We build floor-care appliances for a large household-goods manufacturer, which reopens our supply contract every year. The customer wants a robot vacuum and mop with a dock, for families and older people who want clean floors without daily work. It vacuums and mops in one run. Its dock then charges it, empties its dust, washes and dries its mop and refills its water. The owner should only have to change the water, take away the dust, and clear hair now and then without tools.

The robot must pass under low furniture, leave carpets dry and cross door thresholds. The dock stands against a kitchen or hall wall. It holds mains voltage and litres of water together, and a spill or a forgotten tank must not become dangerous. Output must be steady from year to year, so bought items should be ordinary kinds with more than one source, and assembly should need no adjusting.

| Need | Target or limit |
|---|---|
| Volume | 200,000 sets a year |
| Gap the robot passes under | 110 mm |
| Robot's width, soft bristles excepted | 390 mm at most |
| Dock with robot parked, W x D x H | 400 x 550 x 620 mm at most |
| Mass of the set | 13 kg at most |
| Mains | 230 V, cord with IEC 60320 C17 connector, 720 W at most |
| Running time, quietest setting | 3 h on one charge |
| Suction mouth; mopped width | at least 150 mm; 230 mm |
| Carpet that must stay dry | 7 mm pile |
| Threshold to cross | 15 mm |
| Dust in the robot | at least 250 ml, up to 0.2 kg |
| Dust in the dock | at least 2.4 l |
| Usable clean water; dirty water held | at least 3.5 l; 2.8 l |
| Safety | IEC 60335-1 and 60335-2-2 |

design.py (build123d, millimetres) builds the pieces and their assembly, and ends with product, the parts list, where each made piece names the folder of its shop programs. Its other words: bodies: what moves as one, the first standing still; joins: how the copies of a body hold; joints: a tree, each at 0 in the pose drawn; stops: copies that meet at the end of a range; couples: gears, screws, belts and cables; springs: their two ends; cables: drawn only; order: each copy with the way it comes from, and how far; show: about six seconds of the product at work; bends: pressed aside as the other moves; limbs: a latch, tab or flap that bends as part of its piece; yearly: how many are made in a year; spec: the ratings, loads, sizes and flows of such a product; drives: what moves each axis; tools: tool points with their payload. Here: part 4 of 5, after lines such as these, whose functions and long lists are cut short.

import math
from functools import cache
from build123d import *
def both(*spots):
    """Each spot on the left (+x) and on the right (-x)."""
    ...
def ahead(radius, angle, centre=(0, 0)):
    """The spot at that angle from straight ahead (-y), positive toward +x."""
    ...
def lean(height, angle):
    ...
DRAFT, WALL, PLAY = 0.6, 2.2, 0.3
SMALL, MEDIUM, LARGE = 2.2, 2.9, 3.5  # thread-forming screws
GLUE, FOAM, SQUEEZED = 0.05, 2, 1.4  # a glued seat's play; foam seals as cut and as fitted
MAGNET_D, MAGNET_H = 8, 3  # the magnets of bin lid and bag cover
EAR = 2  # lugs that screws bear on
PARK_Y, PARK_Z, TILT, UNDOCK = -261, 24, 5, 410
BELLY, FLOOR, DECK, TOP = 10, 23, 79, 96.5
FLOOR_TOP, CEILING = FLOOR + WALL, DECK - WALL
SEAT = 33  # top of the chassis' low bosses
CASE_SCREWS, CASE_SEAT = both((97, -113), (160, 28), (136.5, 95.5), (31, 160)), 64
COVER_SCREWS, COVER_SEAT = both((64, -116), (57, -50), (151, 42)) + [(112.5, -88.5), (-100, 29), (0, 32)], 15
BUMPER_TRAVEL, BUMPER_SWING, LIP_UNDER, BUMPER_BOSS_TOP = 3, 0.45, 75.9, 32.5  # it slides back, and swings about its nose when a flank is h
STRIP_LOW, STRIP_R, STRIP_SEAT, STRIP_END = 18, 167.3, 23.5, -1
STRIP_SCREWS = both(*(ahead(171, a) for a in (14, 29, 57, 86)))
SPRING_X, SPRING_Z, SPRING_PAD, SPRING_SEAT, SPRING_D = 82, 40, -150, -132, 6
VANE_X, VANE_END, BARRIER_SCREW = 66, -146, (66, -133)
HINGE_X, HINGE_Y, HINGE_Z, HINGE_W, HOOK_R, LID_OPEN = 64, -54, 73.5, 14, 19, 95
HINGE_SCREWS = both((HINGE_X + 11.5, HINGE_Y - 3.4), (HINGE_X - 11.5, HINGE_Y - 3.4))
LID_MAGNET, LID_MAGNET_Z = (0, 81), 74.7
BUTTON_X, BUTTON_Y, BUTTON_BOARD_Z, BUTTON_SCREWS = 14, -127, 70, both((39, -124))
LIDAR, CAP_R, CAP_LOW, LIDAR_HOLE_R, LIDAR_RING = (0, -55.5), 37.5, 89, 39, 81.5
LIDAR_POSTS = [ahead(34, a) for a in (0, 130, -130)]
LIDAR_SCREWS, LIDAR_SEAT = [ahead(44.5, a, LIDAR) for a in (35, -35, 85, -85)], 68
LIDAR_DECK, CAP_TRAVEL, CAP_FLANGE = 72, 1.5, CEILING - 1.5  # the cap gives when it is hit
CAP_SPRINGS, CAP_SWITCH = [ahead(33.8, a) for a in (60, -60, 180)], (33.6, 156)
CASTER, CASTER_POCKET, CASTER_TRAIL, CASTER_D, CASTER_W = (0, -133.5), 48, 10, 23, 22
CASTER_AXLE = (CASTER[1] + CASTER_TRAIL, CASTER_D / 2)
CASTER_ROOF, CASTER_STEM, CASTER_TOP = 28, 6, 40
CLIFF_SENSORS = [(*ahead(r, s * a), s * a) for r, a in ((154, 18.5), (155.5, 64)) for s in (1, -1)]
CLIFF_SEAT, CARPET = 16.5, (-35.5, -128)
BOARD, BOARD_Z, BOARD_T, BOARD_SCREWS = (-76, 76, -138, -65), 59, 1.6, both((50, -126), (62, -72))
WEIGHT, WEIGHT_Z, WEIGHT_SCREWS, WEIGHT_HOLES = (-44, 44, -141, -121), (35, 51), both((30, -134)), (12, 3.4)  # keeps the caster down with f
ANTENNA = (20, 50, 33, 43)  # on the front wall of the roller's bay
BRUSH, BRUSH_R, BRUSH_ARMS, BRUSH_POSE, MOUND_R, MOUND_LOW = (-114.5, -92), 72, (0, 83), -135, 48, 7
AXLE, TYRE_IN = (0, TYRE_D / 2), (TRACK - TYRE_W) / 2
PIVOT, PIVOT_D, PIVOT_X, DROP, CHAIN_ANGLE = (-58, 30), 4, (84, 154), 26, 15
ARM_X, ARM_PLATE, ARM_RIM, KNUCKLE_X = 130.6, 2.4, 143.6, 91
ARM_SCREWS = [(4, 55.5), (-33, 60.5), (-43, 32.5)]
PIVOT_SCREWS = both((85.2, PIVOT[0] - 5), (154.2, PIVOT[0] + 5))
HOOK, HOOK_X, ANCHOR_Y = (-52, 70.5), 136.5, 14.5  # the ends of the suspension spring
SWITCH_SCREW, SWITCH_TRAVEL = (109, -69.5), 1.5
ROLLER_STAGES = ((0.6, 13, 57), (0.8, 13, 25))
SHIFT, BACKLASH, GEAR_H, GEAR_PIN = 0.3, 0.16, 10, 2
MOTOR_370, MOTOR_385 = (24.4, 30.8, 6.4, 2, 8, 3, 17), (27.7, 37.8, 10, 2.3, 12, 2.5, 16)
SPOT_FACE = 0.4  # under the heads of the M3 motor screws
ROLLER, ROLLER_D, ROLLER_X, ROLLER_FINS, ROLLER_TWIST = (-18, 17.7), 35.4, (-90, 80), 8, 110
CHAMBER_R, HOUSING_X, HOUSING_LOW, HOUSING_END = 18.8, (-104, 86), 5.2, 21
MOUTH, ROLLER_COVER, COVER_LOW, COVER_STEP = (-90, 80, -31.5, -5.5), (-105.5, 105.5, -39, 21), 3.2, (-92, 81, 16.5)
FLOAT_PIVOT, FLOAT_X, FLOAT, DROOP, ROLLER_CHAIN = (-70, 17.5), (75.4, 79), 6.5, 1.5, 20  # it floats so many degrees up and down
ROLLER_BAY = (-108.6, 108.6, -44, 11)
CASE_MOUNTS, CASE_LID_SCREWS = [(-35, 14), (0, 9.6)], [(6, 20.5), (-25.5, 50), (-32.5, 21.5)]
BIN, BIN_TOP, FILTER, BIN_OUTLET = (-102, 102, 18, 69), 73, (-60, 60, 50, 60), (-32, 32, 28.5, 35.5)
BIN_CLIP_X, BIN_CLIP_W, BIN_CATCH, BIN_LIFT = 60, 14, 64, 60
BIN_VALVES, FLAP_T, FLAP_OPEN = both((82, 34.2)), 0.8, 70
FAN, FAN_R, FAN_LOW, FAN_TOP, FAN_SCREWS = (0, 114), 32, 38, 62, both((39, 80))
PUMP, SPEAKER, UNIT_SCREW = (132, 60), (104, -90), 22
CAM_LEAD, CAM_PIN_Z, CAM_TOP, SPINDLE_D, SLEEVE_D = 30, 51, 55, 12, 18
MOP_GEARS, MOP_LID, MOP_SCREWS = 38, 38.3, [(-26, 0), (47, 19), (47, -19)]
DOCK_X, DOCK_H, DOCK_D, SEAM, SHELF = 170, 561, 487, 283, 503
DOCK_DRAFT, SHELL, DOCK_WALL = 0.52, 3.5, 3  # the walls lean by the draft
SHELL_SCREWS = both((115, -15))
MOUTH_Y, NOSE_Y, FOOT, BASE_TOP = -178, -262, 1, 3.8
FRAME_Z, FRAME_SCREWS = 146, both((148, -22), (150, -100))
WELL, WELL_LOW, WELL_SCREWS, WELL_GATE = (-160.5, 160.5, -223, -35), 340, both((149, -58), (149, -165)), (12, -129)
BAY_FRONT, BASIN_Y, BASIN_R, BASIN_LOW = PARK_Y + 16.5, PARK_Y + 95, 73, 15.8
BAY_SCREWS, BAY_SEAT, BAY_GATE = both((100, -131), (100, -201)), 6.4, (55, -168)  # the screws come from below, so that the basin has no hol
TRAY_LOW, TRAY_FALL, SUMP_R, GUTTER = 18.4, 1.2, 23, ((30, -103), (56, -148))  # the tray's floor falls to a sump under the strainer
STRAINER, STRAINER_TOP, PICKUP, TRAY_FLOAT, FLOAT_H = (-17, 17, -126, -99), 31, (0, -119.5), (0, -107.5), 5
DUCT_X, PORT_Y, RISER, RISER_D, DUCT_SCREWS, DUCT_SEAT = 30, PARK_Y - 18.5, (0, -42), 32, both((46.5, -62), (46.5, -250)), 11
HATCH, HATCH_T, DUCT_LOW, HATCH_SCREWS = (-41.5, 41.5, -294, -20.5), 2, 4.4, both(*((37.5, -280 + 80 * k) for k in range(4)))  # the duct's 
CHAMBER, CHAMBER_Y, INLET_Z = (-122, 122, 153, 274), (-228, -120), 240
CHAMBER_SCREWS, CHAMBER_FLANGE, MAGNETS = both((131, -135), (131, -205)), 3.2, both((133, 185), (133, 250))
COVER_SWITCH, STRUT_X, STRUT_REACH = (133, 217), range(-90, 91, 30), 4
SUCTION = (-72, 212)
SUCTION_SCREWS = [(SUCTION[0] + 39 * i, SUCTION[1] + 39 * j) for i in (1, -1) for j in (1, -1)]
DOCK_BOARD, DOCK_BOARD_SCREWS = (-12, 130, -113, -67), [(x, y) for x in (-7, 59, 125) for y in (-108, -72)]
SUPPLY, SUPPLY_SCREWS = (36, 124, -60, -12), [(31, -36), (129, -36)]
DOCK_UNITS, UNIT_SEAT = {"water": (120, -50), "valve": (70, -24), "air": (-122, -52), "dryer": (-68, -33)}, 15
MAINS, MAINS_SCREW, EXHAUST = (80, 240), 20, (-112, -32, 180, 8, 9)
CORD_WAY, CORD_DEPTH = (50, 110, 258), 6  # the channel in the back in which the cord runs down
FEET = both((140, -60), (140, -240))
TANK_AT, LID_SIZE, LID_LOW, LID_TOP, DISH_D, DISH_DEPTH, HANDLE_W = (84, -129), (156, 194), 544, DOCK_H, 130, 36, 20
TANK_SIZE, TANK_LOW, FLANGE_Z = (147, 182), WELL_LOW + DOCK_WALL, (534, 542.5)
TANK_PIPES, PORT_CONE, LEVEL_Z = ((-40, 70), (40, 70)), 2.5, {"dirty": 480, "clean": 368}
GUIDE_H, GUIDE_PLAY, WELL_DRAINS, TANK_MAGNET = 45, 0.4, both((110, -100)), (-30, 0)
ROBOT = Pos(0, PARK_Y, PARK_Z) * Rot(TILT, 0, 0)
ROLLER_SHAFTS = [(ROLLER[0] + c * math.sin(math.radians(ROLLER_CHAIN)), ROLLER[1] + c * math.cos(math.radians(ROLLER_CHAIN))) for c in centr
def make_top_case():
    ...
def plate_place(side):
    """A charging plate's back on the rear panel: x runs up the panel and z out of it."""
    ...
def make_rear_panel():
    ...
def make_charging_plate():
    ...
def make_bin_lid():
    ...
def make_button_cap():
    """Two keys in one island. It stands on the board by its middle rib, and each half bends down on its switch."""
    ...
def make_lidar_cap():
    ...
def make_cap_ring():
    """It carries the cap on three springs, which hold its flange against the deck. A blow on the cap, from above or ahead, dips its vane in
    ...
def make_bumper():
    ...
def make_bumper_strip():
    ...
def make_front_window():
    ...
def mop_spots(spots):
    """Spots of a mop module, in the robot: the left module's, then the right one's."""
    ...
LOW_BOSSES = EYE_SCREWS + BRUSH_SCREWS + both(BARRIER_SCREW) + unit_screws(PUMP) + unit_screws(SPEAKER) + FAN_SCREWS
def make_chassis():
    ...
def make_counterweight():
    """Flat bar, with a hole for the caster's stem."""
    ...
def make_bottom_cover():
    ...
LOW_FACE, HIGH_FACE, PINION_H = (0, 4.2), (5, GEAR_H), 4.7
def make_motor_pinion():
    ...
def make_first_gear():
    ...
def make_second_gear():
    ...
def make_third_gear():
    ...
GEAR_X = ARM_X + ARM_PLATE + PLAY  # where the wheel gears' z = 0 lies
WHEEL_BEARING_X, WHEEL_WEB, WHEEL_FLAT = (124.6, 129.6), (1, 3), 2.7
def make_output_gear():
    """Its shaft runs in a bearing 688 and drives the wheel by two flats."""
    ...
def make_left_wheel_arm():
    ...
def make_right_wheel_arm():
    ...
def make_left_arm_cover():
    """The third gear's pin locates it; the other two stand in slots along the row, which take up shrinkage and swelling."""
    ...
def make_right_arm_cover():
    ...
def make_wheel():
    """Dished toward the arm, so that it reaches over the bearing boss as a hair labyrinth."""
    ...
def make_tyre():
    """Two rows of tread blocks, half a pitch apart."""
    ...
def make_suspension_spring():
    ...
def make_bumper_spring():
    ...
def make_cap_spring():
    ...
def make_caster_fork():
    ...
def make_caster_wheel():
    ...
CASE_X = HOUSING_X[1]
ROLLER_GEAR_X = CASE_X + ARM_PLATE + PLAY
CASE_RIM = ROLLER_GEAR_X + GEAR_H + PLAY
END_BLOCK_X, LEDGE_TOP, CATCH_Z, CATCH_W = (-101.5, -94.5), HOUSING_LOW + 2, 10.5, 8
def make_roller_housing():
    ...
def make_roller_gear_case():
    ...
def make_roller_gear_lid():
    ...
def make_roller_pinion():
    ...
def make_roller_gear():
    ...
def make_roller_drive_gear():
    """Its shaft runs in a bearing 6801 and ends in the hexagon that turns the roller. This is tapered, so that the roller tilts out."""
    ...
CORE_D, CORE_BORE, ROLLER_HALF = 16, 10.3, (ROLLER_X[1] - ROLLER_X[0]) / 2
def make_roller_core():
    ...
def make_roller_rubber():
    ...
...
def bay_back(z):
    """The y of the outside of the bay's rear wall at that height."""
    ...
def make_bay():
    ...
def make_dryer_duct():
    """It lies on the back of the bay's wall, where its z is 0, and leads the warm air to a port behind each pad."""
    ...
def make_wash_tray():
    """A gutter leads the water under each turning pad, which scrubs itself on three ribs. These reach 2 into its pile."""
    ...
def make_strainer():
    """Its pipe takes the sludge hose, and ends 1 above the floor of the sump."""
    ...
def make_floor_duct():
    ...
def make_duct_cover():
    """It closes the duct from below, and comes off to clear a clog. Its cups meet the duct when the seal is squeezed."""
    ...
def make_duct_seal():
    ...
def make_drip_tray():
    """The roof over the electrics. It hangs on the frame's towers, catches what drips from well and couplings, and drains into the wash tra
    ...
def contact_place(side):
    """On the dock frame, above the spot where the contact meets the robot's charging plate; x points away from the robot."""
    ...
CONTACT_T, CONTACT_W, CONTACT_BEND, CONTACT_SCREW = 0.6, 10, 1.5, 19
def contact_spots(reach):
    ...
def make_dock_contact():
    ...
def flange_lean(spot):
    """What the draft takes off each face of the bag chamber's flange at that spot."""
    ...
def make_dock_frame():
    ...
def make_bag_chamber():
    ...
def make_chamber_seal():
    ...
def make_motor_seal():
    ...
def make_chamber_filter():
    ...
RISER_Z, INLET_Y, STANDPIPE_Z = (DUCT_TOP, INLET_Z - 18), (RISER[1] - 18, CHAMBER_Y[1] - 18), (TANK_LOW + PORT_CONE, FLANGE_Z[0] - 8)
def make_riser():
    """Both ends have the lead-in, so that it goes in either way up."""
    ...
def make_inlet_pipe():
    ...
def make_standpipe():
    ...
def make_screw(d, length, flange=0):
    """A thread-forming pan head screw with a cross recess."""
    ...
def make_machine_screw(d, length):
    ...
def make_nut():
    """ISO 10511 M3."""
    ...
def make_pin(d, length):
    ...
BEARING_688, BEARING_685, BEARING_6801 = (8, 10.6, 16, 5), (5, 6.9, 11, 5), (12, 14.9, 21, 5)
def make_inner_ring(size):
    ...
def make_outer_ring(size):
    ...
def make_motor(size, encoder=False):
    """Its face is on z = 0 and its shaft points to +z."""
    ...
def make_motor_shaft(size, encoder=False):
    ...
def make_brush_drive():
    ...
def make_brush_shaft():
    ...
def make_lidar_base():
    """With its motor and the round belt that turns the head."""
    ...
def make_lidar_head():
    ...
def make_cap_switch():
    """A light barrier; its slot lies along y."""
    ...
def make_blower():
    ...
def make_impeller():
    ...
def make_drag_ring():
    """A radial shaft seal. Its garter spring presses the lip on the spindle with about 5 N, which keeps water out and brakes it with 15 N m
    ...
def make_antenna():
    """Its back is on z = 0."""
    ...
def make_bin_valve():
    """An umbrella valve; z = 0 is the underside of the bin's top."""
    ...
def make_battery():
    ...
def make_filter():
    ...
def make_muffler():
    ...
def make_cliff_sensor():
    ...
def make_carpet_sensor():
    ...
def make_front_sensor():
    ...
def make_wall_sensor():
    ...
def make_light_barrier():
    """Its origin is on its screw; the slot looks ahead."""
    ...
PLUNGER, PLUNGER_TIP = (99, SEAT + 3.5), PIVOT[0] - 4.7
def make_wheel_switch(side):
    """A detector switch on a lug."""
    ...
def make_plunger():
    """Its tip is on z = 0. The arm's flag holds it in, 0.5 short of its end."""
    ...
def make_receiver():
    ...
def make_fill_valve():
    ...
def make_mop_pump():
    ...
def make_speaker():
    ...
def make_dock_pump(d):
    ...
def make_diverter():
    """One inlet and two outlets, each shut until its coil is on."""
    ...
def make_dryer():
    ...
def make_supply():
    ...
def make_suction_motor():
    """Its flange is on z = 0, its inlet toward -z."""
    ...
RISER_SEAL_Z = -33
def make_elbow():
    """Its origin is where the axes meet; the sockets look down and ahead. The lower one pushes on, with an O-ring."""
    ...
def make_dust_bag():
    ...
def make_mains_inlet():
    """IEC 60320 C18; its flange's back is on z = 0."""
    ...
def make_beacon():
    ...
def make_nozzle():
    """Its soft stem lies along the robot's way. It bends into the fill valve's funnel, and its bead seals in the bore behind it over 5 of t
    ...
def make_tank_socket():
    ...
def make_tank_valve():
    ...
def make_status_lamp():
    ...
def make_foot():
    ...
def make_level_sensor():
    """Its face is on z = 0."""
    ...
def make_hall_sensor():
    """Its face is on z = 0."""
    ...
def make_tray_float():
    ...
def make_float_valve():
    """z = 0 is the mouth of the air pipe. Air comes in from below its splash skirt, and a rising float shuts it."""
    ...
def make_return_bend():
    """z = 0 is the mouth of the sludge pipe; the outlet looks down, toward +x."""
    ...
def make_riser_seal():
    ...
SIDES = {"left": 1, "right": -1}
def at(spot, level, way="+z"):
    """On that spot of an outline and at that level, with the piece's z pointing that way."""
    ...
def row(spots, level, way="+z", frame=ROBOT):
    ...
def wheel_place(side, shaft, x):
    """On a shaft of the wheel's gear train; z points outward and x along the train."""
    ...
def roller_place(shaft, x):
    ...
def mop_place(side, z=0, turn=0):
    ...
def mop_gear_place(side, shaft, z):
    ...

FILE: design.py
def shared_gears(shaft):
    """The wheel drives' places for a gear, then the mop drives'."""
    return [wheel_place(s, shaft, GEAR_X) for s in (1, -1)] + [mop_gear_place(s, shaft, MOP_GEARS) for s in (1, -1)]


def face_screws(place, motor, sunk=0):
    return row([(0, motor[6] / 2), (0, -motor[6] / 2)], ARM_PLATE - sunk, frame=place)


def level_place(side, z):
    """On the outside of the well's rear wall, behind a tank."""
    return at((side * TANK_AT[0], z), WELL[3] + DOCK_WALL - lean(SHELF - z, DOCK_DRAFT), "+y") * Rot(-DOCK_DRAFT, 0, 0)


DOCK, TURRET = Location(), ROBOT * Pos(*LIDAR)
MOP_TOP = MOP_LID + ARM_PLATE
BRUSH_PLACE = ROBOT * Pos(*BRUSH) * Rot(0, 0, BRUSH_POSE)
MAINS_PLACE = at(MAINS, -CORD_DEPTH - lean(SEAM - 1 - MAINS[1], DOCK_DRAFT), "+y") * Rot(-DOCK_DRAFT, 0, 0)
FLOAT_LOW = TRAY_LOW + 2
FLOAT_RISE = round(STRAINER_TOP - 1.5 - FLOAT_LOW - FLOAT_H, 1)
TRAY_SENSOR = (0, BASIN_Y + BASIN_R + 2.2 - lean(45 - FLOAT_LOW - FLOAT_H, 1), FLOAT_LOW + FLOAT_H)
# The Hall sensors for the tray's float, the dirty tank and the bag cover
HALL_PLACES = [Pos(*TRAY_SENSOR) * Rot(-91, 0, 0), tank_place(-1) * at(TANK_MAGNET, WELL_LOW, "-z"), at(COVER_SWITCH, CHAMBER_Y[0] + DOCK_WALL, "+y")]
ANTENNA_AT = ((ANTENNA[0] + ANTENNA[1]) / 2, (ANTENNA[2] + ANTENNA[3]) / 2)
ANTENNA_PLACE = ROBOT * at(ANTENNA_AT, ROLLER_BAY[2] - 2.4 + lean(ANTENNA_AT[1] - FLOOR_TOP, 0.52), "-y") * Rot(-0.52, 0, 0)
FLAP_PLACE = ROBOT * at((0, 0), BIN[2] + BIN_WALL + lean(BIN_RIM, DRAFT) + FLAP_T, "-y") * Rot(DRAFT, 0, 0)
SQUEEGEE_PLACE = ROBOT * Pos(ROLLER_X[0] + ROLLER_HALF, MOUTH[3] + 2, HOUSING_LOW) * Rot(45, 0, 0)
WHEEL_MOTORS, MOP_MOTORS = [wheel_place(s, 0, ARM_X) for s in (1, -1)], [mop_gear_place(s, 0, MOP_TOP) for s in (1, -1)]
BEARINGS_688 = [wheel_place(s, 4, WHEEL_BEARING_X[0]) for s in (1, -1)] + [mop_place(s, CAP_SHOULDER) for s in (1, -1)]
MAGNET_PLACES = (row([LID_MAGNET], LID_MAGNET_Z, "-z") + row([LID_MAGNET], LID_MAGNET_Z + 0.1)
                 + row(MAGNETS, CHAMBER_Y[0], "+y", DOCK) + row(MAGNETS + [COVER_SWITCH], CHAMBER_Y[0] - 0.05, "-y", DOCK) + row([TANK_MAGNET], TANK_LOW, frame=tank_place(-1)))
GEAR_PINS = ([wheel_place(s, k, ARM_X + 0.4) for s in (1, -1) for k in (1, 2, 3)] + [mop_gear_place(s, k, MOP_TOP - 0.7) for s in (1, -1) for k in (1, 2)]
             + [roller_place(1, CASE_X + 0.4)])

# For each kind of screw, what it holds and where its copies are
SCREWS = {
    "Screw 2.2x6.5": {"strip": row(STRIP_SCREWS, STRIP_SEAT, "-z"), "buttons": row(BUTTON_SCREWS, BUTTON_BOARD_Z, "-z"),
                      "gear case": row(CASE_MOUNTS, CASE_X + EAR, "+x"), "duct cover": row(HATCH_SCREWS, DUCT_LOW - 1.5, "-z", DOCK)},
    "Screw 2.2x9.5": {"left arm cover": row(ARM_SCREWS, ARM_RIM + ARM_PLATE, "+x"), "right arm cover": row(ARM_SCREWS, -ARM_RIM - ARM_PLATE, "-x"),
                      "gear lid": row(CASE_LID_SCREWS, CASE_RIM + ARM_PLATE, "+x"), "lidar cap": row(LIDAR_POSTS, LIDAR_RING - EAR, "-z", TURRET)},
    "Screw 2.9x6.5": {"left keeper": [mop_place(1, STEM_TOP)], "right keeper": [mop_place(-1, STEM_TOP)],
                      "contacts": row(contact_spots(CONTACT_SCREW), CHAMBER_SEAT + CONTACT_T, frame=DOCK)},
    "Screw 2.9x9.5": {"bottom cover": row(COVER_SCREWS, COVER_SEAT - EAR, "-z"), "lidar": row(LIDAR_SCREWS, LIDAR_SEAT - EAR, "-z"), "units": row(LOW_BOSSES, SEAT + EAR),
                      "switches": row(both(SWITCH_SCREW), SEAT + EAR),
                      "left wheel": row([AXLE], TYRE_IN + WHEEL_WEB[0], "-x"), "right wheel": row([AXLE], -TYRE_IN - WHEEL_WEB[0], "+x"),
                      "dock units": row(dock_unit_screws(), UNIT_SEAT + EAR, frame=DOCK), "floor duct": row(DUCT_SCREWS, DUCT_SEAT + EAR, frame=DOCK),
                      "supply": row(SUPPLY_SCREWS, CHAMBER_SEAT + EAR, frame=DOCK), "dock board": row(DOCK_BOARD_SCREWS, DOCK_BOARD_Z + BOARD_T, frame=DOCK),
                      "bag chamber": [at(spot, CHAMBER_SEAT + CHAMBER_FLANGE - flange_lean(spot)) for spot in CHAMBER_SCREWS]},
    "Screw 2.9x13": {"top case": row(CASE_SCREWS, CASE_SEAT - EAR, "-z"), "mops": row(mop_spots(MOP_SCREWS), MOP_TOP)},
    "Screw 2.9x25": {"counterweight": row(WEIGHT_SCREWS, WEIGHT_Z[1])},
    "Screw 3.5x9.5": {"bay": row(BAY_SCREWS, BAY_SEAT - EAR, "-z", DOCK)},
    "Screw 3.5x13": {"frame": row(FRAME_SCREWS, FRAME_TOP, frame=DOCK), "shell": row(SHELL_SCREWS, SHELF, frame=DOCK), "suction motor": row(SUCTION_SCREWS, MOTOR_SEAT + 2.5, "+y", DOCK)},
    "Screw 3.5x16": {"tank well": row(WELL_SCREWS, WELL_LOW - 4 + EAR, frame=DOCK)},
    "Flange screw 2.2x4.5": {"hinges": row(HINGE_SCREWS, HINGE_Z - 1, "-z")},
    "Flange screw 2.2x6.5": {"main board": row(BOARD_SCREWS, BOARD_Z + BOARD_T)},
    "Flange screw 2.9x6.5": {"pivots": row(PIVOT_SCREWS, PIVOT[1] + PIVOT_D / 2), "caster": row([CASTER], CASTER_TOP + 0.2)},
    "Screw M3x5": {f"{side} {name} motor": face_screws(places[k], MOTOR_370, SPOT_FACE) for name, places in (("wheel", WHEEL_MOTORS), ("mop", MOP_MOTORS)) for k, side in enumerate(SIDES)},
    "Screw M3x12": {"mains inlet": row(both((MAINS_SCREW, 0)), 3, frame=MAINS_PLACE)},
    "Screw M2.5x5": {"roller motor": face_screws(roller_place(0, CASE_X), MOTOR_385)},
}


def screw_places(kind):
    return [place for places in SCREWS[kind].values() for place in places]


if __name__ == "__main__":
    assembly = Compound(children=[
        DOCK * make_dock_body(),  # Dock body-1
        DOCK * make_fluted_shell(),  # Fluted shell-1
        DOCK * make_status_lamp(),  # Status lamp-1
        DOCK * make_tank_well(),  # Tank well-1
        *[level_place(s, LEVEL_Z[kind]) * make_level_sensor() for s, kind in ((-1, "dirty"), (1, "clean"))],  # Level sensor
        *[place * make_hall_sensor() for place in HALL_PLACES],  # Hall sensor
        DOCK * make_drip_tray(),  # Drip tray-1
        DOCK * make_bag_cover(),  # Bag cover-1
        DOCK * make_ramp(),  # Ramp-1
        ROBOT * make_port_seal(),  # Port seal-1
        DOCK * make_bay(),  # Bay-1
        DOCK * make_wash_tray(),  # Wash tray-1
        DOCK * make_strainer(),  # Strainer-1
        at(TRAY_FLOAT, FLOAT_LOW) * make_tray_float(),  # Tray float-1
        at((0, 0), bay_back(0), "-y") * Rot(-DOCK_DRAFT, 0, 0) * make_dryer_duct(),  # Dryer duct-1
        DOCK * make_beacon(),  # Beacon-1
        DOCK * make_nozzle(),  # Refill nozzle-1
        DOCK * make_floor_duct(),  # Floor duct-1
        DOCK * make_duct_cover(),  # Duct cover-1
        at((0, 0), FOOT + HATCH_T) * make_duct_seal(),  # Duct seal-1
        at(RISER, RISER_Z[0]) * make_riser(),  # Riser-1
        at(RISER, INLET_Z) * make_elbow(),  # Elbow-1
        at(RISER, INLET_Z + RISER_SEAL_Z) * make_riser_seal(),  # Riser seal-1
        at((0, INLET_Z), INLET_Y[0], "-y") * make_inlet_pipe(),  # Inlet pipe-1
        DOCK * make_dock_frame(),  # Dock frame-1
        DOCK * make_bag_chamber(),  # Bag chamber-1
        at((0, 0), CHAMBER_Y[0], "-y") * make_chamber_seal(),  # Chamber seal-1
        at(SUCTION, CHAMBER_Y[1], "-y") * make_chamber_filter(),  # Chamber filter-1
        DOCK * make_dust_bag(),  # Dust bag-1
        at(SUCTION, CHAMBER_Y[1] + DOCK_WALL, "+y") * make_motor_seal(),  # Motor seal-1
        at(SUCTION, MOTOR_SEAT, "+y") * make_suction_motor(),  # Suction motor-1
        at(DOCK_UNITS["water"], UNIT_SEAT) * make_dock_pump(32),  # Water pump-1
        at(DOCK_UNITS["air"], UNIT_SEAT) * make_dock_pump(30),  # Air pump-1
        at(DOCK_UNITS["valve"], UNIT_SEAT) * make_diverter(),  # Diverter valve-1
        at(DOCK_UNITS["dryer"], UNIT_SEAT) * make_dryer(),  # Dryer-1
        DOCK * make_supply(),  # Power unit-1
        Pos(0, 0, DOCK_BOARD_Z) * make_dock_board(),  # Dock board-1
        MAINS_PLACE * make_mains_inlet(),  # Mains inlet-1
        *[contact_place(s) * make_dock_contact() for s in (1, -1)],  # Dock contact
        *[Pos(*spot) * make_tank_socket() for spot in tank_ports()],  # Tank socket
        *[at(spot, FOOT) * make_foot() for spot in FEET],  # Foot
        tank_place(1) * make_clean_tank(),  # Clean tank-1
        Pos(*tank_ports()[0]) * make_tank_valve(),  # Tank valve-1
        tank_place(-1) * make_dirty_tank(),  # Dirty tank-1
        *[at(spot, STANDPIPE_Z[0]) * make_standpipe() for spot in tank_ports()[1:]],  # Standpipe
        at(tank_ports()[1], STANDPIPE_Z[1]) * make_return_bend(),  # Return bend-1
        at(tank_ports()[2], STANDPIPE_Z[1]) * make_float_valve(),  # Float valve-1
        *[tank_place(s) * make_tank_lid() for s in (1, -1)],  # Tank lid
        *[tank_place(s) * make_tank_seal() for s in (1, -1)],  # Tank seal
        *[tank_place(s) * make_tank_handle() for s in (1, -1)],  # Tank handle
        *[tank_place(s) * make_handle_cap() for s in (1, -1)],  # Handle cap
        *[tank_place(s) * make_tank_latch() for s in (1, -1)],  # Tank latch
        *[tank_place(s) * at(TANK_HINGE, -15, "+y") * make_pin(2, 30) for s in (1, -1)],  # Tank hinge pin
        *[tank_place(s) * at(LATCH_PIN, -22.5, "+y") * make_pin(2, 45) for s in (1, -1)],  # Latch pin
        ROBOT * make_chassis(),  # Chassis-1
        ROBOT * make_bottom_cover(),  # Bottom cover-1
        ROBOT * make_top_case(),  # Top case-1
        ROBOT * make_rear_panel(),  # Rear panel-1
        *[ROBOT * plate_place(s) * make_charging_plate() for s in (1, -1)],  # Charging plate
        ROBOT * make_receiver(),  # Dock receiver-1
        ROBOT * make_fill_valve(),  # Fill valve-1
        ROBOT * make_bin_lid(),  # Bin lid-1
        *[ROBOT * at((HINGE_Y, HINGE_Z), x - 15, "+x") * make_pin(2, 30) for x, in both((HINGE_X,))],  # Lid pin
        ROBOT * make_button_cap(),  # Button cap-1
        ROBOT * Pos(0, 0, BUTTON_BOARD_Z) * make_button_board(),  # Button board-1
        TURRET * make_lidar_base(),  # Lidar base-1
        TURRET * make_lidar_head(),  # Lidar head-1
        TURRET * make_lidar_cap(),  # Lidar cap-1
        TURRET * make_cap_ring(),  # Cap ring-1
        *[place * make_cap_spring() for place in row(CAP_SPRINGS, LIDAR_DECK - EAR, frame=TURRET)],  # Cap spring
        TURRET * Pos(*ahead(*CAP_SWITCH)) * Rot(0, 0, CAP_SWITCH[1]) * make_cap_switch(),  # Cap switch-1
        ROBOT * make_bumper(),  # Bumper-1
        ROBOT * make_bumper_strip(),  # Bumper strip-1
        ROBOT * make_front_window(),  # Front window-1
        ROBOT * make_wall_sensor(),  # Wall sensor-1
        *[place * make_bumper_spring() for place in row(both((SPRING_X, SPRING_Z)), SPRING_PAD, "+y")],  # Bumper spring
        *[place * make_light_barrier() for place in row(both(BARRIER_SCREW), 0)],  # Light barrier
        ROBOT * make_front_sensor(),  # Front sensor-1
        *[ROBOT * Pos(x, y) * Rot(0, 0, angle) * make_cliff_sensor() for x, y, angle in CLIFF_SENSORS],  # Cliff sensor
        ROBOT * Pos(*CARPET) * make_carpet_sensor(),  # Carpet sensor-1
        ROBOT * make_battery(),  # Battery-1
        ROBOT * Pos(0, 0, BOARD_Z) * make_main_board(),  # Main board-1
        ANTENNA_PLACE * make_antenna(),  # Antenna-1
        ROBOT * make_counterweight(),  # Counterweight-1
        ROBOT * at(SPEAKER, SEAT) * make_speaker(),  # Speaker-1
        ROBOT * Pos(*CASTER) * make_caster_fork(),  # Caster fork-1
        ROBOT * at(CASTER_AXLE, 0, "+x") * make_caster_wheel(),  # Caster wheel-1
        ROBOT * at(CASTER_AXLE, -15, "+x") * make_pin(3, 30),  # Caster axle-1
        ROBOT * make_left_wheel_arm(),  # Left wheel arm-1
        ROBOT * make_right_wheel_arm(),  # Right wheel arm-1
        ROBOT * make_left_arm_cover(),  # Left arm cover-1
        ROBOT * make_right_arm_cover(),  # Right arm cover-1
        *[ROBOT * at(PIVOT, x, "+x") * make_pin(PIVOT_D, PIVOT_X[1] - PIVOT_X[0]) for x in (PIVOT_X[0], -PIVOT_X[1])],  # Pivot pin
        *[place * make_suspension_spring() for place in row(both((HOOK_X, HOOK[1])), HOOK[0], "+y")],  # Suspension spring
        ROBOT * make_wheel_switch(1),  # Left wheel switch-1
        ROBOT * make_wheel_switch(-1),  # Right wheel switch-1
        ROBOT * at(PLUNGER, PLUNGER_TIP, "+y") * make_plunger(),  # Left plunger-1
        ROBOT * at((-PLUNGER[0], PLUNGER[1]), PLUNGER_TIP, "+y") * make_plunger(),  # Right plunger-1
        *[place * make_motor(MOTOR_370, True) for place in WHEEL_MOTORS],  # Wheel motor
        *[place * make_motor_shaft(MOTOR_370, True) for place in WHEEL_MOTORS],  # Wheel motor shaft
        *[place * make_motor(MOTOR_370) for place in MOP_MOTORS],  # Mop motor
        *[place * make_motor_shaft(MOTOR_370) for place in MOP_MOTORS],  # Mop motor shaft
        *[place * make_motor_pinion() for place in shared_gears(0)],  # Motor pinion
        *[place * make_first_gear() for place in shared_gears(1)],  # First gear
        *[place * make_second_gear() for place in shared_gears(2)],  # Second gear
        *[wheel_place(s, 3, GEAR_X) * make_third_gear() for s in (1, -1)],  # Third gear
        *[wheel_place(s, 4, GEAR_X) * make_output_gear() for s in (1, -1)],  # Output gear
        *[place * make_pin(GEAR_PIN, 14) for place in GEAR_PINS],  # Gear pin
        *[place * make_inner_ring(BEARING_688) for place in BEARINGS_688],  # Inner ring 688
        *[place * make_outer_ring(BEARING_688) for place in BEARINGS_688],  # Outer ring 688
        *[wheel_place(s, 4, TYRE_IN) * make_wheel() for s in (1, -1)],  # Wheel
        *[wheel_place(s, 4, TYRE_IN) * make_tyre() for s in (1, -1)],  # Tyre
        ROBOT * make_roller_housing(),  # Roller housing-1
        ROBOT * make_roller_cover(),  # Roller cover-1
        SQUEEGEE_PLACE * make_squeegee(),  # Squeegee-1
        ROBOT * make_bellows(),  # Bellows-1
        ROBOT * make_roller_gear_case(),  # Roller gear case-1
        ROBOT * make_roller_gear_lid(),  # Roller gear lid-1
        roller_place(0, CASE_X) * make_motor(MOTOR_385),  # Roller motor-1
        roller_place(0, CASE_X) * make_motor_shaft(MOTOR_385),  # Roller motor shaft-1
        roller_place(0, ROLLER_GEAR_X + HIGH_FACE[0]) * make_roller_pinion(),  # Roller pinion-1
        roller_place(1, ROLLER_GEAR_X) * make_roller_gear(),  # Roller gear-1
        roller_place(2, ROLLER_GEAR_X) * make_roller_drive_gear(),  # Roller drive gear-1

        roller_place(2, CASE_X + ARM_PLATE - BEARING_6801[3]) * make_inner_ring(BEARING_6801),  # Inner ring 6801-1
        roller_place(2, CASE_X + ARM_PLATE - BEARING_6801[3]) * make_outer_ring(BEARING_6801),  # Outer ring 6801-1
        roller_place(2, ROLLER_X[0] + ROLLER_HALF) * make_roller_core(),  # Roller core-1
        roller_place(2, ROLLER_X[0] + ROLLER_HALF) * make_roller_rubber(),  # Roller rubber-1
        roller_place(2, ROLLER_X[0]) * make_roller_plug(),  # Roller plug-1
        roller_place(2, END_BLOCK_X[1] - BEARING_685[3]) * make_inner_ring(BEARING_685),  # Inner ring 685-1
        roller_place(2, END_BLOCK_X[1] - BEARING_685[3]) * make_outer_ring(BEARING_685),  # Outer ring 685-1
        ROBOT * at(ROLLER, END_BLOCK_X[1], "+x") * Rot(0, 0, 180) * make_roller_end_block(),  # Roller end block-1
        ROBOT * make_brush_drive(),  # Brush drive-1
        BRUSH_PLACE * make_brush_shaft(),  # Brush shaft-1
        BRUSH_PLACE * make_side_brush(),  # Side brush-1
        *[BRUSH_PLACE * Rot(0, 0, angle) * make_bristles() for angle in BRUSH_ARMS],  # Bristles
        *[mop_place(s) * make_mop_base() for s in (1, -1)],  # Mop base
        *[mop_place(s) * make_mop_case() for s in (1, -1)],  # Mop case
        mop_place(1, turn=180) * make_left_pad_sleeve(),  # Left pad sleeve-1
        mop_place(-1, turn=180) * make_right_pad_sleeve(),  # Right pad sleeve-1
        mop_place(1) * make_left_cam_cap(),  # Left cam cap-1
        mop_place(-1) * make_right_cam_cap(),  # Right cam cap-1
        *[mop_place(s) * make_pad_spindle() for s in (1, -1)],  # Pad spindle
        *[mop_place(s) * at((0, CAM_PIN_Z), -8, "+x") * make_pin(GEAR_PIN, 16) for s in (1, -1)],  # Cam pin
        *[mop_place(s, FLOOR_TOP) * make_drag_ring() for s in (1, -1)],  # Drag ring
        *[mop_place(s) * make_pad_disc() for s in (1, -1)],  # Pad disc
        *[mop_place(s) * make_mop_cloth() for s in (1, -1)],  # Mop cloth
        *[mop_place(s, MAGNET_Z) * make_pin(6, 3) for s in (1, -1)],  # Pad magnet
        *[place * make_pin(MAGNET_D, MAGNET_H) for place in MAGNET_PLACES],  # Magnet
        ROBOT * make_dust_bin(),  # Dust bin-1
        ROBOT * make_bin_top(),  # Bin top-1
        *[place * make_bin_valve() for place in row(BIN_VALVES, BIN_TOP)],  # Bin valve
        FLAP_PLACE * make_dirt_flap(),  # Dirt flap-1
        ROBOT * at((0, 0), BIN_TOP - FOAM) * make_bin_seal(),  # Bin seal-1
        ROBOT * make_filter(),  # Filter-1
        ROBOT * at((0, 0), DUCT_FRONT, "-y") * make_outlet_seal(),  # Outlet seal-1
        ROBOT * make_fan_duct(),  # Fan duct-1
        ROBOT * Pos(*FAN) * make_blower(),  # Blower-1
        ROBOT * Pos(*FAN) * make_impeller(),  # Impeller-1
        ROBOT * make_fan_clamp(),  # Fan clamp-1
        ROBOT * make_muffler(),  # Muffler-1
        ROBOT * make_water_tank(),  # Water tank-1
        ROBOT * make_water_tank_top(),  # Water tank top-1
        ROBOT * at(PUMP, SEAT) * make_mop_pump(),  # Mop pump-1
        *[place * make_screw(SMALL, 6.5) for place in screw_places("Screw 2.2x6.5")],  # Screw 2.2x6.5
        *[place * make_screw(SMALL, 9.5) for place in screw_places("Screw 2.2x9.5")],  # Screw 2.2x9.5
        *[place * make_screw(MEDIUM, 6.5) for place in screw_places("Screw 2.9x6.5")],  # Screw 2.9x6.5
        *[place * make_screw(MEDIUM, 9.5) for place in screw_places("Screw 2.9x9.5")],  # Screw 2.9x9.5
        *[place * make_screw(MEDIUM, 13) for place in screw_places("Screw 2.9x13")],  # Screw 2.9x13
        *[place * make_screw(MEDIUM, 25) for place in screw_places("Screw 2.9x25")],  # Screw 2.9x25
        *[place * make_screw(LARGE, 9.5) for place in screw_places("Screw 3.5x9.5")],  # Screw 3.5x9.5
        *[place * make_screw(LARGE, 13) for place in screw_places("Screw 3.5x13")],  # Screw 3.5x13
        *[place * make_screw(LARGE, 16) for place in screw_places("Screw 3.5x16")],  # Screw 3.5x16
        *[place * make_screw(SMALL, 4.5, 7.5) for place in screw_places("Flange screw 2.2x4.5")],  # Flange screw 2.2x4.5
        *[place * make_screw(SMALL, 6.5, 6.5) for place in screw_places("Flange screw 2.2x6.5")],  # Flange screw 2.2x6.5
        *[place * make_screw(MEDIUM, 6.5, 11) for place in screw_places("Flange screw 2.9x6.5")],  # Flange screw 2.9x6.5
        *[place * make_machine_screw(3, 5) for place in screw_places("Screw M3x5")],  # Screw M3x5
        *[place * make_machine_screw(3, 12) for place in screw_places("Screw M3x12")],  # Screw M3x12
        *[place * make_nut() for place in row(both((MAINS_SCREW, 0)), -SHELL, "-z", MAINS_PLACE)],  # Nut
        *[place * make_machine_screw(2.5, 5) for place in screw_places("Screw M2.5x5")],  # Screw M2.5x5
    ])


# ---- The product
def spot_of(x, y, z):
    """A spot of the robot, in the dock."""
    return [round(v, 3) for v in (ROBOT * Pos(x, y, z)).position]


def way_of(x, y, z):
    """A direction of the robot, in the dock."""
    return [round(v, 5) for v in Vector(x, y, z).rotate(Axis.X, TILT)]


UP, DOWN, LEFT, RIGHT, FRONT, BACK = (way_of(*v) for v in ((0, 0, 1), (0, 0, -1), (1, 0, 0), (-1, 0, 0), (0, -1, 0), (0, 1, 0)))
ABOVE, BELOW, BEFORE, BEHIND = [0, 0, 1], [0, 0, -1], [0, -1, 0], [0, 1, 0]


def copies(name, *numbers):
    return [f"{name}-{n}" for n in numbers]


def ones(*names, n=1):
    return [f"{name}-{n}" for name in names]


def screws(*roles):
    """The copies of the screws that hold these things."""
    found = []
    for kind, groups in SCREWS.items():
        held = [role for role, places in groups.items() for _ in places]
        found += [f"{kind}-{k + 1}" for k, role in enumerate(held) if role in roles]
    return found


def made(material, finish, *names, **words):
    return {name: {"folder": name.lower().replace(" ", "_"), "material": material, "finish": finish, **words} for name in names}


def bought(name, grams, finish="black plastic", **words):
    return {"bought": name, "grams": grams, "finish": finish, **words}


def motor(name, size, grams):
    holes = [{"male": False, "d": size[5], "pitch": {3: 0.5, 2.5: 0.45}[size[5]], "from": [0, y, 0], "to": [0, y, -3.5]} for y, in both((size[6] / 2,))]
    return bought(name, grams, "zinc steel", threads=holes)


def flange_screw(d, length):
    thread = {"male": True, "d": d, "pitch": -0.45 * d, "from": [0, 0, 0], "to": [0, 0, -length]}
    return bought(f"flange head screw for plastics {d} x {length}", round(0.2 * d, 1), "zinc steel", material="steel", threads=[thread])


GREY, BLACK, WHITE, CLEAR_DARK = "#444446 plastic", "#232325 plastic", "#e8e6df plastic", "#101012 plastic"
WHEEL_MOTOR, MOP_MOTOR = "DC motor 370 14.4 V 4 W with knurled shaft and Hall encoder", "DC motor 370 14.4 V 4 W with knurled shaft"
ROLLER_MOTOR, BRUSH_DRIVE = "DC motor 385 14.4 V 14 W with knurled shaft", "side brush gear motor 14.4 V 2 W 40:1 with grooved square shaft"
LIDAR_UNIT, BLOWER = "laser distance scanner 5 V 2 W with belt motor", "brushless blower motor 14.4 V 40 W 40000 rpm with impeller and driver"

PIECES = {
    **made("ABS", GREY, "Top case", "Rear panel", "Bin lid", "Roller cover", "Fluted shell", "Ramp", "Clean tank", "Dirty tank", "Tank lid", "Tank handle", "Handle cap", "Tank latch", "Tank well"),
    **made("ABS V0", GREY, "Dock body"),
    **made("ABS V0", BLACK, "Dock frame", "Bag chamber", "Drip tray", "Dryer duct"),
    **made("ABS", "#5c5c5f paint", "Bag cover"),
    **made("PC-ABS", GREY, "Bumper", "Bumper strip", "Lidar cap"),
    **made("PC", CLEAR_DARK, "Front window"),
    **made("PC", GREY, "Button cap"),
    **made("PC", "clear", "Dust bin", "Bin top"),
    **made("ABS", BLACK, "Chassis", "Bottom cover", "Left wheel arm", "Right wheel arm", "Wheel", "Roller housing",
           "Roller gear case", "Roller gear lid", "Roller core", "Mop case", "Pad disc", "Fan duct", "Fan clamp", "Bay", "Wash tray", "Strainer", "Floor duct", "Duct cover"),
    **made("acetal (POM)", WHITE, "Motor pinion", "Second gear", "Output gear", "Roller pinion", "Roller drive gear", "Roller plug", "Roller end block", "Pad spindle"),
    **made("acetal (POM)", BLACK, "Caster wheel", "Mop base", "Cap ring"),
    **made("PA6", "#cfc8b0 plastic", "First gear", "Third gear", "Roller gear"),
    **made("PBT-GF30", "#cfc8b0 plastic", "Left pad sleeve", "Right pad sleeve", "Left cam cap", "Right cam cap"),  # it doesn't swell over the wet pads
    **made("PA6", BLACK, "Caster fork", "Left arm cover", "Right arm cover"),
    **made("PP", WHITE, "Water tank", "Water tank top"),
    **made("PVC", "grey plastic", "Riser", "Inlet pipe", "Standpipe"),
    **made("TPE", "black rubber", "Tyre", "Side brush", "Bellows", "Port seal"),
    **made("rubber", "black rubber", "Squeegee", "Dirt flap"),
    **made("TPE", "#c4262c plastic", "Roller rubber"),
    **made("foam", "black rubber", "Outlet seal", "Bin seal", "Tank seal", "Chamber seal", "Motor seal", "Duct seal", "Chamber filter"),
    **made("mild steel S235", "zinc steel", "Counterweight"),
    **made("brass C260", "nickel", "Charging plate"),
    **made("phosphor bronze", "nickel", "Dock contact", flexible=True),
    **made("spring steel", "zinc steel", "Suspension spring", "Bumper spring", "Cap spring"),
    **made("FR4", "green", "Main board", "Button board", "Dock board"),
    **{kind: {"bought": kind.replace("Screw", "TAPPING")} for kind in SCREWS if kind.startswith(("Screw 2", "Screw 3"))},
    **{kind: {"bought": kind.replace("Screw", "ISO7045")} for kind in SCREWS if kind.startswith("Screw M")},
    "Flange screw 2.2x4.5": flange_screw(SMALL, 4.5),
    "Flange screw 2.2x6.5": flange_screw(SMALL, 6.5),
    "Flange screw 2.9x6.5": flange_screw(MEDIUM, 6.5),
    "Pivot pin": {"bought": "ISO2338 4x70"},
    **{f"{ring} ring {size}": {"bought": f"BEARING {size}"} for ring in ("Inner", "Outer") for size in (685, 688, 6801)},
    "Nut": {"bought": "ISO10511 M3"},
    **{name: bought(f"pin {d} x {length}, grooved where it is gripped", round(0.0062 * d * d * length, 1), "steel", material="stainless steel 304")
       for name, (d, length) in {"Cam pin": (2, 16), "Lid pin": (2, 30), "Tank hinge pin": (2, 30), "Latch pin": (2, 45), "Caster axle": (3, 30)}.items()},
    "Gear pin": bought("hardened gear shaft 2 x 14 with a knurled end", 0.35, "steel", material="steel"),
    "Pad magnet": {"bought": "MAGNET 6x3"},
    "Magnet": {"bought": "MAGNET 8x3"},
    "Foot": {"bought": "FOOT 20x1"},
    "Riser seal": {"bought": "ORING 31.5x2"},
    "Drag ring": bought("radial shaft seal 12 x 18 x 4.5 with garter spring", 1.2, "black rubber", material="rubber NBR"),
    "Wheel motor": motor(WHEEL_MOTOR, MOTOR_370, 54), "Wheel motor shaft": bought(WHEEL_MOTOR, 2, "steel"),
    "Mop motor": motor(MOP_MOTOR, MOTOR_370, 50), "Mop motor shaft": bought(MOP_MOTOR, 1, "steel"),
    "Roller motor": motor(ROLLER_MOTOR, MOTOR_385, 76), "Roller motor shaft": bought(ROLLER_MOTOR, 1.6, "steel"),
    "Brush drive": bought(BRUSH_DRIVE, 65), "Brush shaft": bought(BRUSH_DRIVE, 4, WHITE, material="acetal (POM)"),
    "Lidar base": bought(LIDAR_UNIT, 95), "Lidar head": bought(LIDAR_UNIT, 55, CLEAR_DARK),
    "Blower": bought(BLOWER, 120), "Impeller": bought(BLOWER, 25, WHITE),
    "Battery": bought("lithium-ion battery 14.4 V 6400 mAh 4S2P with protection board, fuse and thermistor", 400, "#2a5db0 plastic"),
    "Filter": bought("washable pleated filter E11 with a sealing frame", 22, WHITE),
    "Muffler": bought("open-cell muffler foam", 2, "grey rubber", material="foam"),
    "Bristles": bought("nylon bristle tuft", 0.3, material="PA6", flexible=True),
    "Mop cloth": bought("microfibre mop pad 131 with loop backing and overhanging pile", 16, "#d9dadc fabric", material="fabric", flexible=True),
    "Cliff sensor": bought("infrared cliff sensor 3.3 V", 3, CLEAR_DARK),
    "Carpet sensor": bought("ultrasonic carpet sensor 5 V", 3),
    "Front sensor": bought("structured light obstacle sensor 3.3 V", 18, CLEAR_DARK),
    "Wall sensor": bought("infrared wall sensor 3.3 V", 5, CLEAR_DARK),
    "Light barrier": bought("slotted light barrier 3.3 V", 2),
    "Cap switch": bought("miniature slotted light barrier 3.3 V", 0.3),
    "Antenna": bought("adhesive 2.4 GHz antenna with U.FL lead", 1),
    **{f"{side.capitalize()} {part}": bought(f"detector switch 30 V 0.1 A, 2 mm travel, with {side} lug", grams) for side in SIDES for part, grams in (("wheel switch", 1), ("plunger", 0.1))},
    "Dock receiver": bought("infrared dock receiver 3.3 V with two channels and an emitter", 4, CLEAR_DARK),
    "Fill valve": bought("duckbill check valve with 3 mm barb", 2),
    "Bin valve": bought("umbrella valve 20, opening at 2.5 kPa", 0.6, "grey rubber", material="silicone"),
    "Mop pump": bought("peristaltic pump 5 V 1 W", 28, WHITE),
    "Speaker": bought("boxed speaker 8 ohm 2 W", 18),
    "Suction motor": bought("suction blower 230 V 650 W with thermal fuse, class II", 950),
    "Water pump": bought("diaphragm water pump 20 V 6 W", 110, WHITE),
    "Air pump": bought("diaphragm air pump 20 V 8 W, 12 kPa at most", 120, WHITE),
    "Diverter valve": bought("twin solenoid valve 20 V 3 W, both outlets normally closed", 75, WHITE),
    "Dryer": bought("dryer fan with PTC heater 20 V 30 W with thermostat and thermal fuse", 130),
    "Power unit": bought("enclosed power supply 230 V to 20 V 80 W with fuse and relay, class II", 260),
    "Mains inlet": bought("appliance inlet IEC 60320 C18 250 V 10 A, class II, with insulated receptacles", 10),
    "Level sensor": bought("capacitive through-wall level sensor 5 V", 10),
    "Hall sensor": bought("potted Hall sensor 5 V", 1.5),
    "Tray float": bought("foamed level float 12 with ring magnet", 0.3, material="PP"),
    "Float valve": bought("float shut-off valve with splash skirt for pipe 10", 5, WHITE, material="PVC"),
    "Return bend": bought("pipe return bend 10 x 180 degrees", 4, "grey plastic", material="PVC"),
    "Beacon": bought("infrared beacon 5 V with a left and a right beam and a receiver", 5, CLEAR_DARK),
    "Status lamp": bought("LED light bar 5 V 0.1 W", 1, "#b8b8b8 plastic"),
    "Refill nozzle": bought("refill nozzle with 6 mm barb", 2, "grey rubber", material="silicone"),
    "Tank socket": bought("tank coupling with 7 mm barb", 3, "grey rubber", material="silicone"),
    "Tank valve": bought("self-closing tank valve", 3, WHITE),
    "Elbow": bought("pipe elbow 32 x 90 degrees", 45, "grey plastic", material="PVC"),
    "Dust bag": bought("nonwoven dust bag 2.7 l with collar", 30, "#f0f0ec fabric", material="fabric"),
}

BODIES = {
    "dock": ones("Dock body"),
    "robot": [*ones("Chassis", "Bottom cover", "Top case", "Rear panel", "Dock receiver", "Fill valve", "Button cap", "Button board", "Lidar base", "Cap switch", "Front sensor",
                    "Carpet sensor", "Battery", "Main board", "Speaker", "Left wheel switch", "Right wheel switch", "Bellows", "Brush drive", "Magnet",
                    "Outlet seal", "Fan duct", "Blower", "Fan clamp", "Muffler", "Water tank", "Water tank top", "Mop pump", "Antenna", "Counterweight"),
              *(copy for n in (1, 2) for copy in ones("Charging plate", "Bumper spring", "Light barrier", "Pivot pin", "Suspension spring", "Mop motor", "Mop base", "Mop case", "Drag ring", n=n)),
              *copies("Cliff sensor", 1, 2, 3, 4), *copies("Cap spring", 1, 2, 3), *copies("Gear pin", 7, 8, 9, 10), *copies("Outer ring 688", 3, 4),
              *screws("buttons", "counterweight", "main board", "bottom cover", "lidar", "units", "switches", "top case", "mops", "hinges", "pivots", "left mop motor", "right mop motor")],
    "bumper": ones("Bumper", "Bumper strip", "Front window", "Wall sensor") + screws("strip"),
    "bin lid": ones("Bin lid") + copies("Lid pin", 1, 2) + copies("Magnet", 2),
    "bin": ones("Dust bin", "Bin top", "Bin seal", "Filter", "Dirt flap") + copies("Bin valve", 1, 2),
    "lidar cap": ones("Lidar cap", "Cap ring") + screws("lidar cap"),
    "tray float": ones("Tray float"),
    "lidar": ones("Lidar head"),
    "blower": ones("Impeller"),
    "caster swivel": ones("Caster fork", "Caster axle") + screws("caster"),
    "caster wheel": ones("Caster wheel"),
    "side brush": ones("Brush shaft", "Side brush") + copies("Bristles", 1, 2),
    "roller float": [*ones("Roller housing", "Roller cover", "Squeegee", "Roller gear case", "Roller gear lid", "Roller motor", "Roller end block", "Outer ring 6801", "Outer ring 685"),
                     "Gear pin-11", *screws("gear case", "gear lid", "roller motor")],
    "roller": ones("Roller drive gear", "Inner ring 6801", "Roller core", "Roller rubber", "Roller plug", "Inner ring 685"),
    "roller gear": ones("Roller gear"),
    "roller rotor": ones("Roller motor shaft", "Roller pinion"),
}


def hinge(name, on, spot, axis, **words):
    return {"name": name, "type": "hinge", "on": on, "moves": name, "at": spot, "axis": axis, **words}


def train(names, gears, stages):
    """The couples of a gear train, whose joints and gears are listed from the motor to the output."""
    return [{"follows": names[k], "drive": names[k + 1], "ratio": -wheel / teeth, "between": gears[k:k + 2]} for k, (_, teeth, wheel) in enumerate(stages)]


def drive(joint, by, rated, peak, speed):
    return {"joint": joint, "by": by, "rated": rated, "peak": peak, "speed": speed}


def put(names, way=None, travel=0, **words):
    return {"put": names, **({"from": way, "travel": travel} if way else {}), **words}


def group(name, *steps):
    return {"group": name, "steps": list(steps)}


def scaled(way, length):
    return [round(length * v, 5) for v in way]


JOINTS = [
    {"name": "undock", "type": "turn-slide", "on": "dock", "moves": "robot", "at": spot_of(0, 0, 0), "axis": scaled(Vector(0, -UNDOCK, -PARK_Z).normalized(), 1), "about": RIGHT,
     "range": {"slide": [0, UNDOCK], "turn": [0, TILT]}, "loose": True},
    # a blow on a flank swings the bumper about its nose, and darkens only that side's light barrier
    {"name": "bumper", "type": "turn-slide", "on": "robot", "moves": "bumper", "at": spot_of(0, -171, FLOOR), "axis": BACK, "about": UP,
     "range": {"slide": [0, BUMPER_TRAVEL], "turn": [-BUMPER_SWING, BUMPER_SWING]}, "after": {"bumper.slide": BUMPER_TRAVEL / 2}},
    {"name": "lidar cap", "type": "slide", "on": "robot", "moves": "lidar cap", "at": spot_of(*LIDAR, CEILING), "axis": DOWN, "range": [0, CAP_TRAVEL]},
    {"name": "tray float", "type": "slide", "on": "dock", "moves": "tray float", "at": [*TRAY_FLOAT, FLOAT_LOW], "axis": ABOVE, "range": [0, FLOAT_RISE], "holds_by": "load"},
    hinge("bin lid", "robot", spot_of(0, HINGE_Y, HINGE_Z), LEFT, range=[0, LID_OPEN], holds_by=copies("Magnet", 2, 1)),
    {"name": "bin", "type": "slide", "on": "robot", "moves": "bin", "at": spot_of(0, BIN[2], FLOOR_TOP), "axis": UP, "range": [0, BIN_LIFT],
     "after": {"bin lid": LID_OPEN}, "comes_out": True, "holds_by": "hand"},
    hinge("lidar", "robot", spot_of(*LIDAR, DECK), UP),
    hinge("blower", "robot", spot_of(*FAN, FAN_TOP), UP),
    hinge("caster swivel", "robot", spot_of(*CASTER, CASTER_ROOF), UP),
    hinge("caster wheel", "caster swivel", spot_of(0, *CASTER_AXLE), LEFT),
    hinge("side brush", "robot", spot_of(*BRUSH, BELLY), UP),
    hinge("roller float", "robot", spot_of(0, *FLOAT_PIVOT), LEFT, range=[-DROOP, FLOAT], holds_by="load"),  # the floor carries the roller
    *(hinge(name, "roller float", spot_of(ROLLER_GEAR_X, *shaft), LEFT) for name, shaft in zip(("roller rotor", "roller gear", "roller"), ROLLER_SHAFTS)),
]
COUPLES = train(["roller rotor", "roller gear", "roller"], ones("Roller pinion", "Roller gear", "Roller drive gear"), ROLLER_STAGES)
DRIVES = [
    drive("roller", ones("Roller motor", "Roller motor shaft"), 0.09, 0.25, 7200),
    drive("side brush", ones("Brush drive", "Brush shaft"), 0.03, 0.08, 1200),
    drive("lidar", ones("Lidar base", "Lidar head"), 0.005, 0.01, 1800),
    drive("blower", ones("Blower", "Impeller"), 0.007, 0.01, 240000),
]
STOPS = [
    {"joint": "bumper.slide", "at": 0, "between": ones("Bumper strip", "Chassis")},
    {"joint": "bumper.slide", "at": BUMPER_TRAVEL, "between": ones("Bumper strip", "Chassis")},
    {"joint": "lidar cap", "at": 0, "between": ones("Cap ring", "Top case")},
    {"joint": "lidar cap", "at": CAP_TRAVEL, "between": ones("Cap ring", "Lidar base")},
    {"joint": "tray float", "at": 0, "between": ones("Tray float", "Wash tray")},
    {"joint": "tray float", "at": FLOAT_RISE, "between": ones("Tray float", "Strainer")},
    {"joint": "bin lid", "at": 0, "between": ones("Bin lid", "Top case")},
    {"joint": "bin lid", "at": LID_OPEN, "between": ones("Bin lid", "Top case")},
    {"joint": "bin", "at": 0, "between": ones("Dust bin", "Chassis")},
    {"joint": "roller float", "at": -DROOP, "between": ones("Roller housing", "Bottom cover")},
    {"joint": "roller float", "at": FLOAT, "between": ones("Roller housing", "Chassis")},
]
SPRINGS = [{"copy": f"Bumper spring-{n + 1}", "from": ["bumper", spot_of(x, SPRING_PAD, SPRING_Z)], "to": ["robot", spot_of(x, SPRING_SEAT, SPRING_Z)]} for n, (x,) in enumerate(both((SPRING_X,)))]
SPRINGS += [{"copy": f"Cap spring-{n}", "from": ["robot", spot_of(LIDAR[0] + x, LIDAR[1] + y, LIDAR_DECK - EAR)], "to": ["lidar cap", spot_of(LIDAR[0] + x, LIDAR[1] + y, LIDAR_RING - EAR)]}
            for n, (x, y) in enumerate(CAP_SPRINGS, 1)]
CHAMBER_MAGNETS, COVER_MAGNETS, DIRTY_MAGNET = copies("Magnet", 3, 4, 5, 6), copies("Magnet", 7, 8, 9, 10, 11), "Magnet-12"
TRAY_HALL, TANK_HALL, COVER_HALL = copies("Hall sensor", 1, 2, 3)
JOINS = [[*ones(a, b), how] for a, b, how in (
    ("Front window", "Bumper", "weld"), ("Wall sensor", "Bumper", "glue"), ("Dock receiver", "Rear panel", "glue"), ("Fill valve", "Rear panel", "glue"),
    ("Roller pinion", "Roller motor shaft", "press"), ("Roller rubber", "Roller core", "overmould"), ("Roller cover", "Roller housing", "snap"), ("Side brush", "Brush shaft", "snap"), ("Squeegee", "Roller cover", "glue"),
    # the plug is a push fit that pulls off for cutting hair away, and the pressed bearing rings are push fits that shoulders keep in place
    ("Roller plug", "Roller core", "press"), ("Inner ring 685", "Roller plug", "press"), ("Outer ring 685", "Roller end block", "press"),
    ("Inner ring 6801", "Roller drive gear", "press"), ("Outer ring 6801", "Roller gear case", "glue"),
    ("Bellows", "Chassis", "glue"), ("Bellows", "Roller housing", "glue"),  # both seams lie open from above until bin and top go on
    ("Cap switch", "Lidar base", "glue"), ("Antenna", "Chassis", "glue"), ("Dirt flap", "Dust bin", "glue"),
    ("Caster axle", "Caster fork", "press"), ("Magnet", "Top case", "glue"), ("Bin top", "Dust bin", "snap"), ("Bin seal", "Bin top", "glue"), ("Outlet seal", "Fan duct", "glue"),
    ("Fan duct", "Chassis", "weld"), ("Muffler", "Chassis", "glue"), ("Water tank top", "Water tank", "weld"),
    ("Status lamp", "Fluted shell", "glue"), ("Dryer duct", "Bay", "weld"), ("Beacon", "Bay", "glue"), ("Refill nozzle", "Bay", "press"),
    ("Ramp", "Dock body", "rests"), ("Port seal", "Ramp", "glue"), ("Wash tray", "Bay", "rests"), ("Strainer", "Wash tray", "rests"),
    ("Riser", "Floor duct", "glue"), ("Duct seal", "Duct cover", "glue"), ("Inlet pipe", "Elbow", "glue"), ("Inlet pipe", "Bag chamber", "glue"),
    ("Chamber seal", "Bag chamber", "glue"), ("Motor seal", "Bag chamber", "glue"), ("Chamber filter", "Bag chamber", "glue"), ("Dust bag", "Inlet pipe", "press"),
    ("Tank valve", "Clean tank", "glue"), ("Return bend", "Standpipe", "glue"))]
JOINS += [[a, b, how] for names, b, how in (
    (copies("Lid pin", 1, 2), "Bin lid-1", "press"), (["Magnet-2"], "Bin lid-1", "glue"), (copies("Charging plate", 1, 2), "Rear panel-1", "glue"),
    (copies("Bristles", 1, 2), "Side brush-1", "overmould"), (["Gear pin-11"], "Roller gear case-1", "press"), (copies("Foot", 1, 2, 3, 4), "Dock body-1", "glue"),
    (copies("Tank socket", 1, 2, 3), "Tank well-1", "press"), (copies("Standpipe", 1, 2), "Dirty tank-1", "glue"),
    (CHAMBER_MAGNETS + [COVER_HALL], "Bag chamber-1", "glue"), (COVER_MAGNETS, "Bag cover-1", "glue"), ([DIRTY_MAGNET], "Dirty tank-1", "glue"), (["Float valve-1"], "Standpipe-2", "glue"),
    (copies("Level sensor", 1, 2) + [TANK_HALL], "Tank well-1", "glue"), ([TRAY_HALL], "Bay-1", "glue"), (copies("Bin valve", 1, 2), "Bin top-1", "press")) for a in names]
JOINS += [[a, b, "magnet"] for a, b in zip(COVER_MAGNETS, CHAMBER_MAGNETS)]
MODULES = []
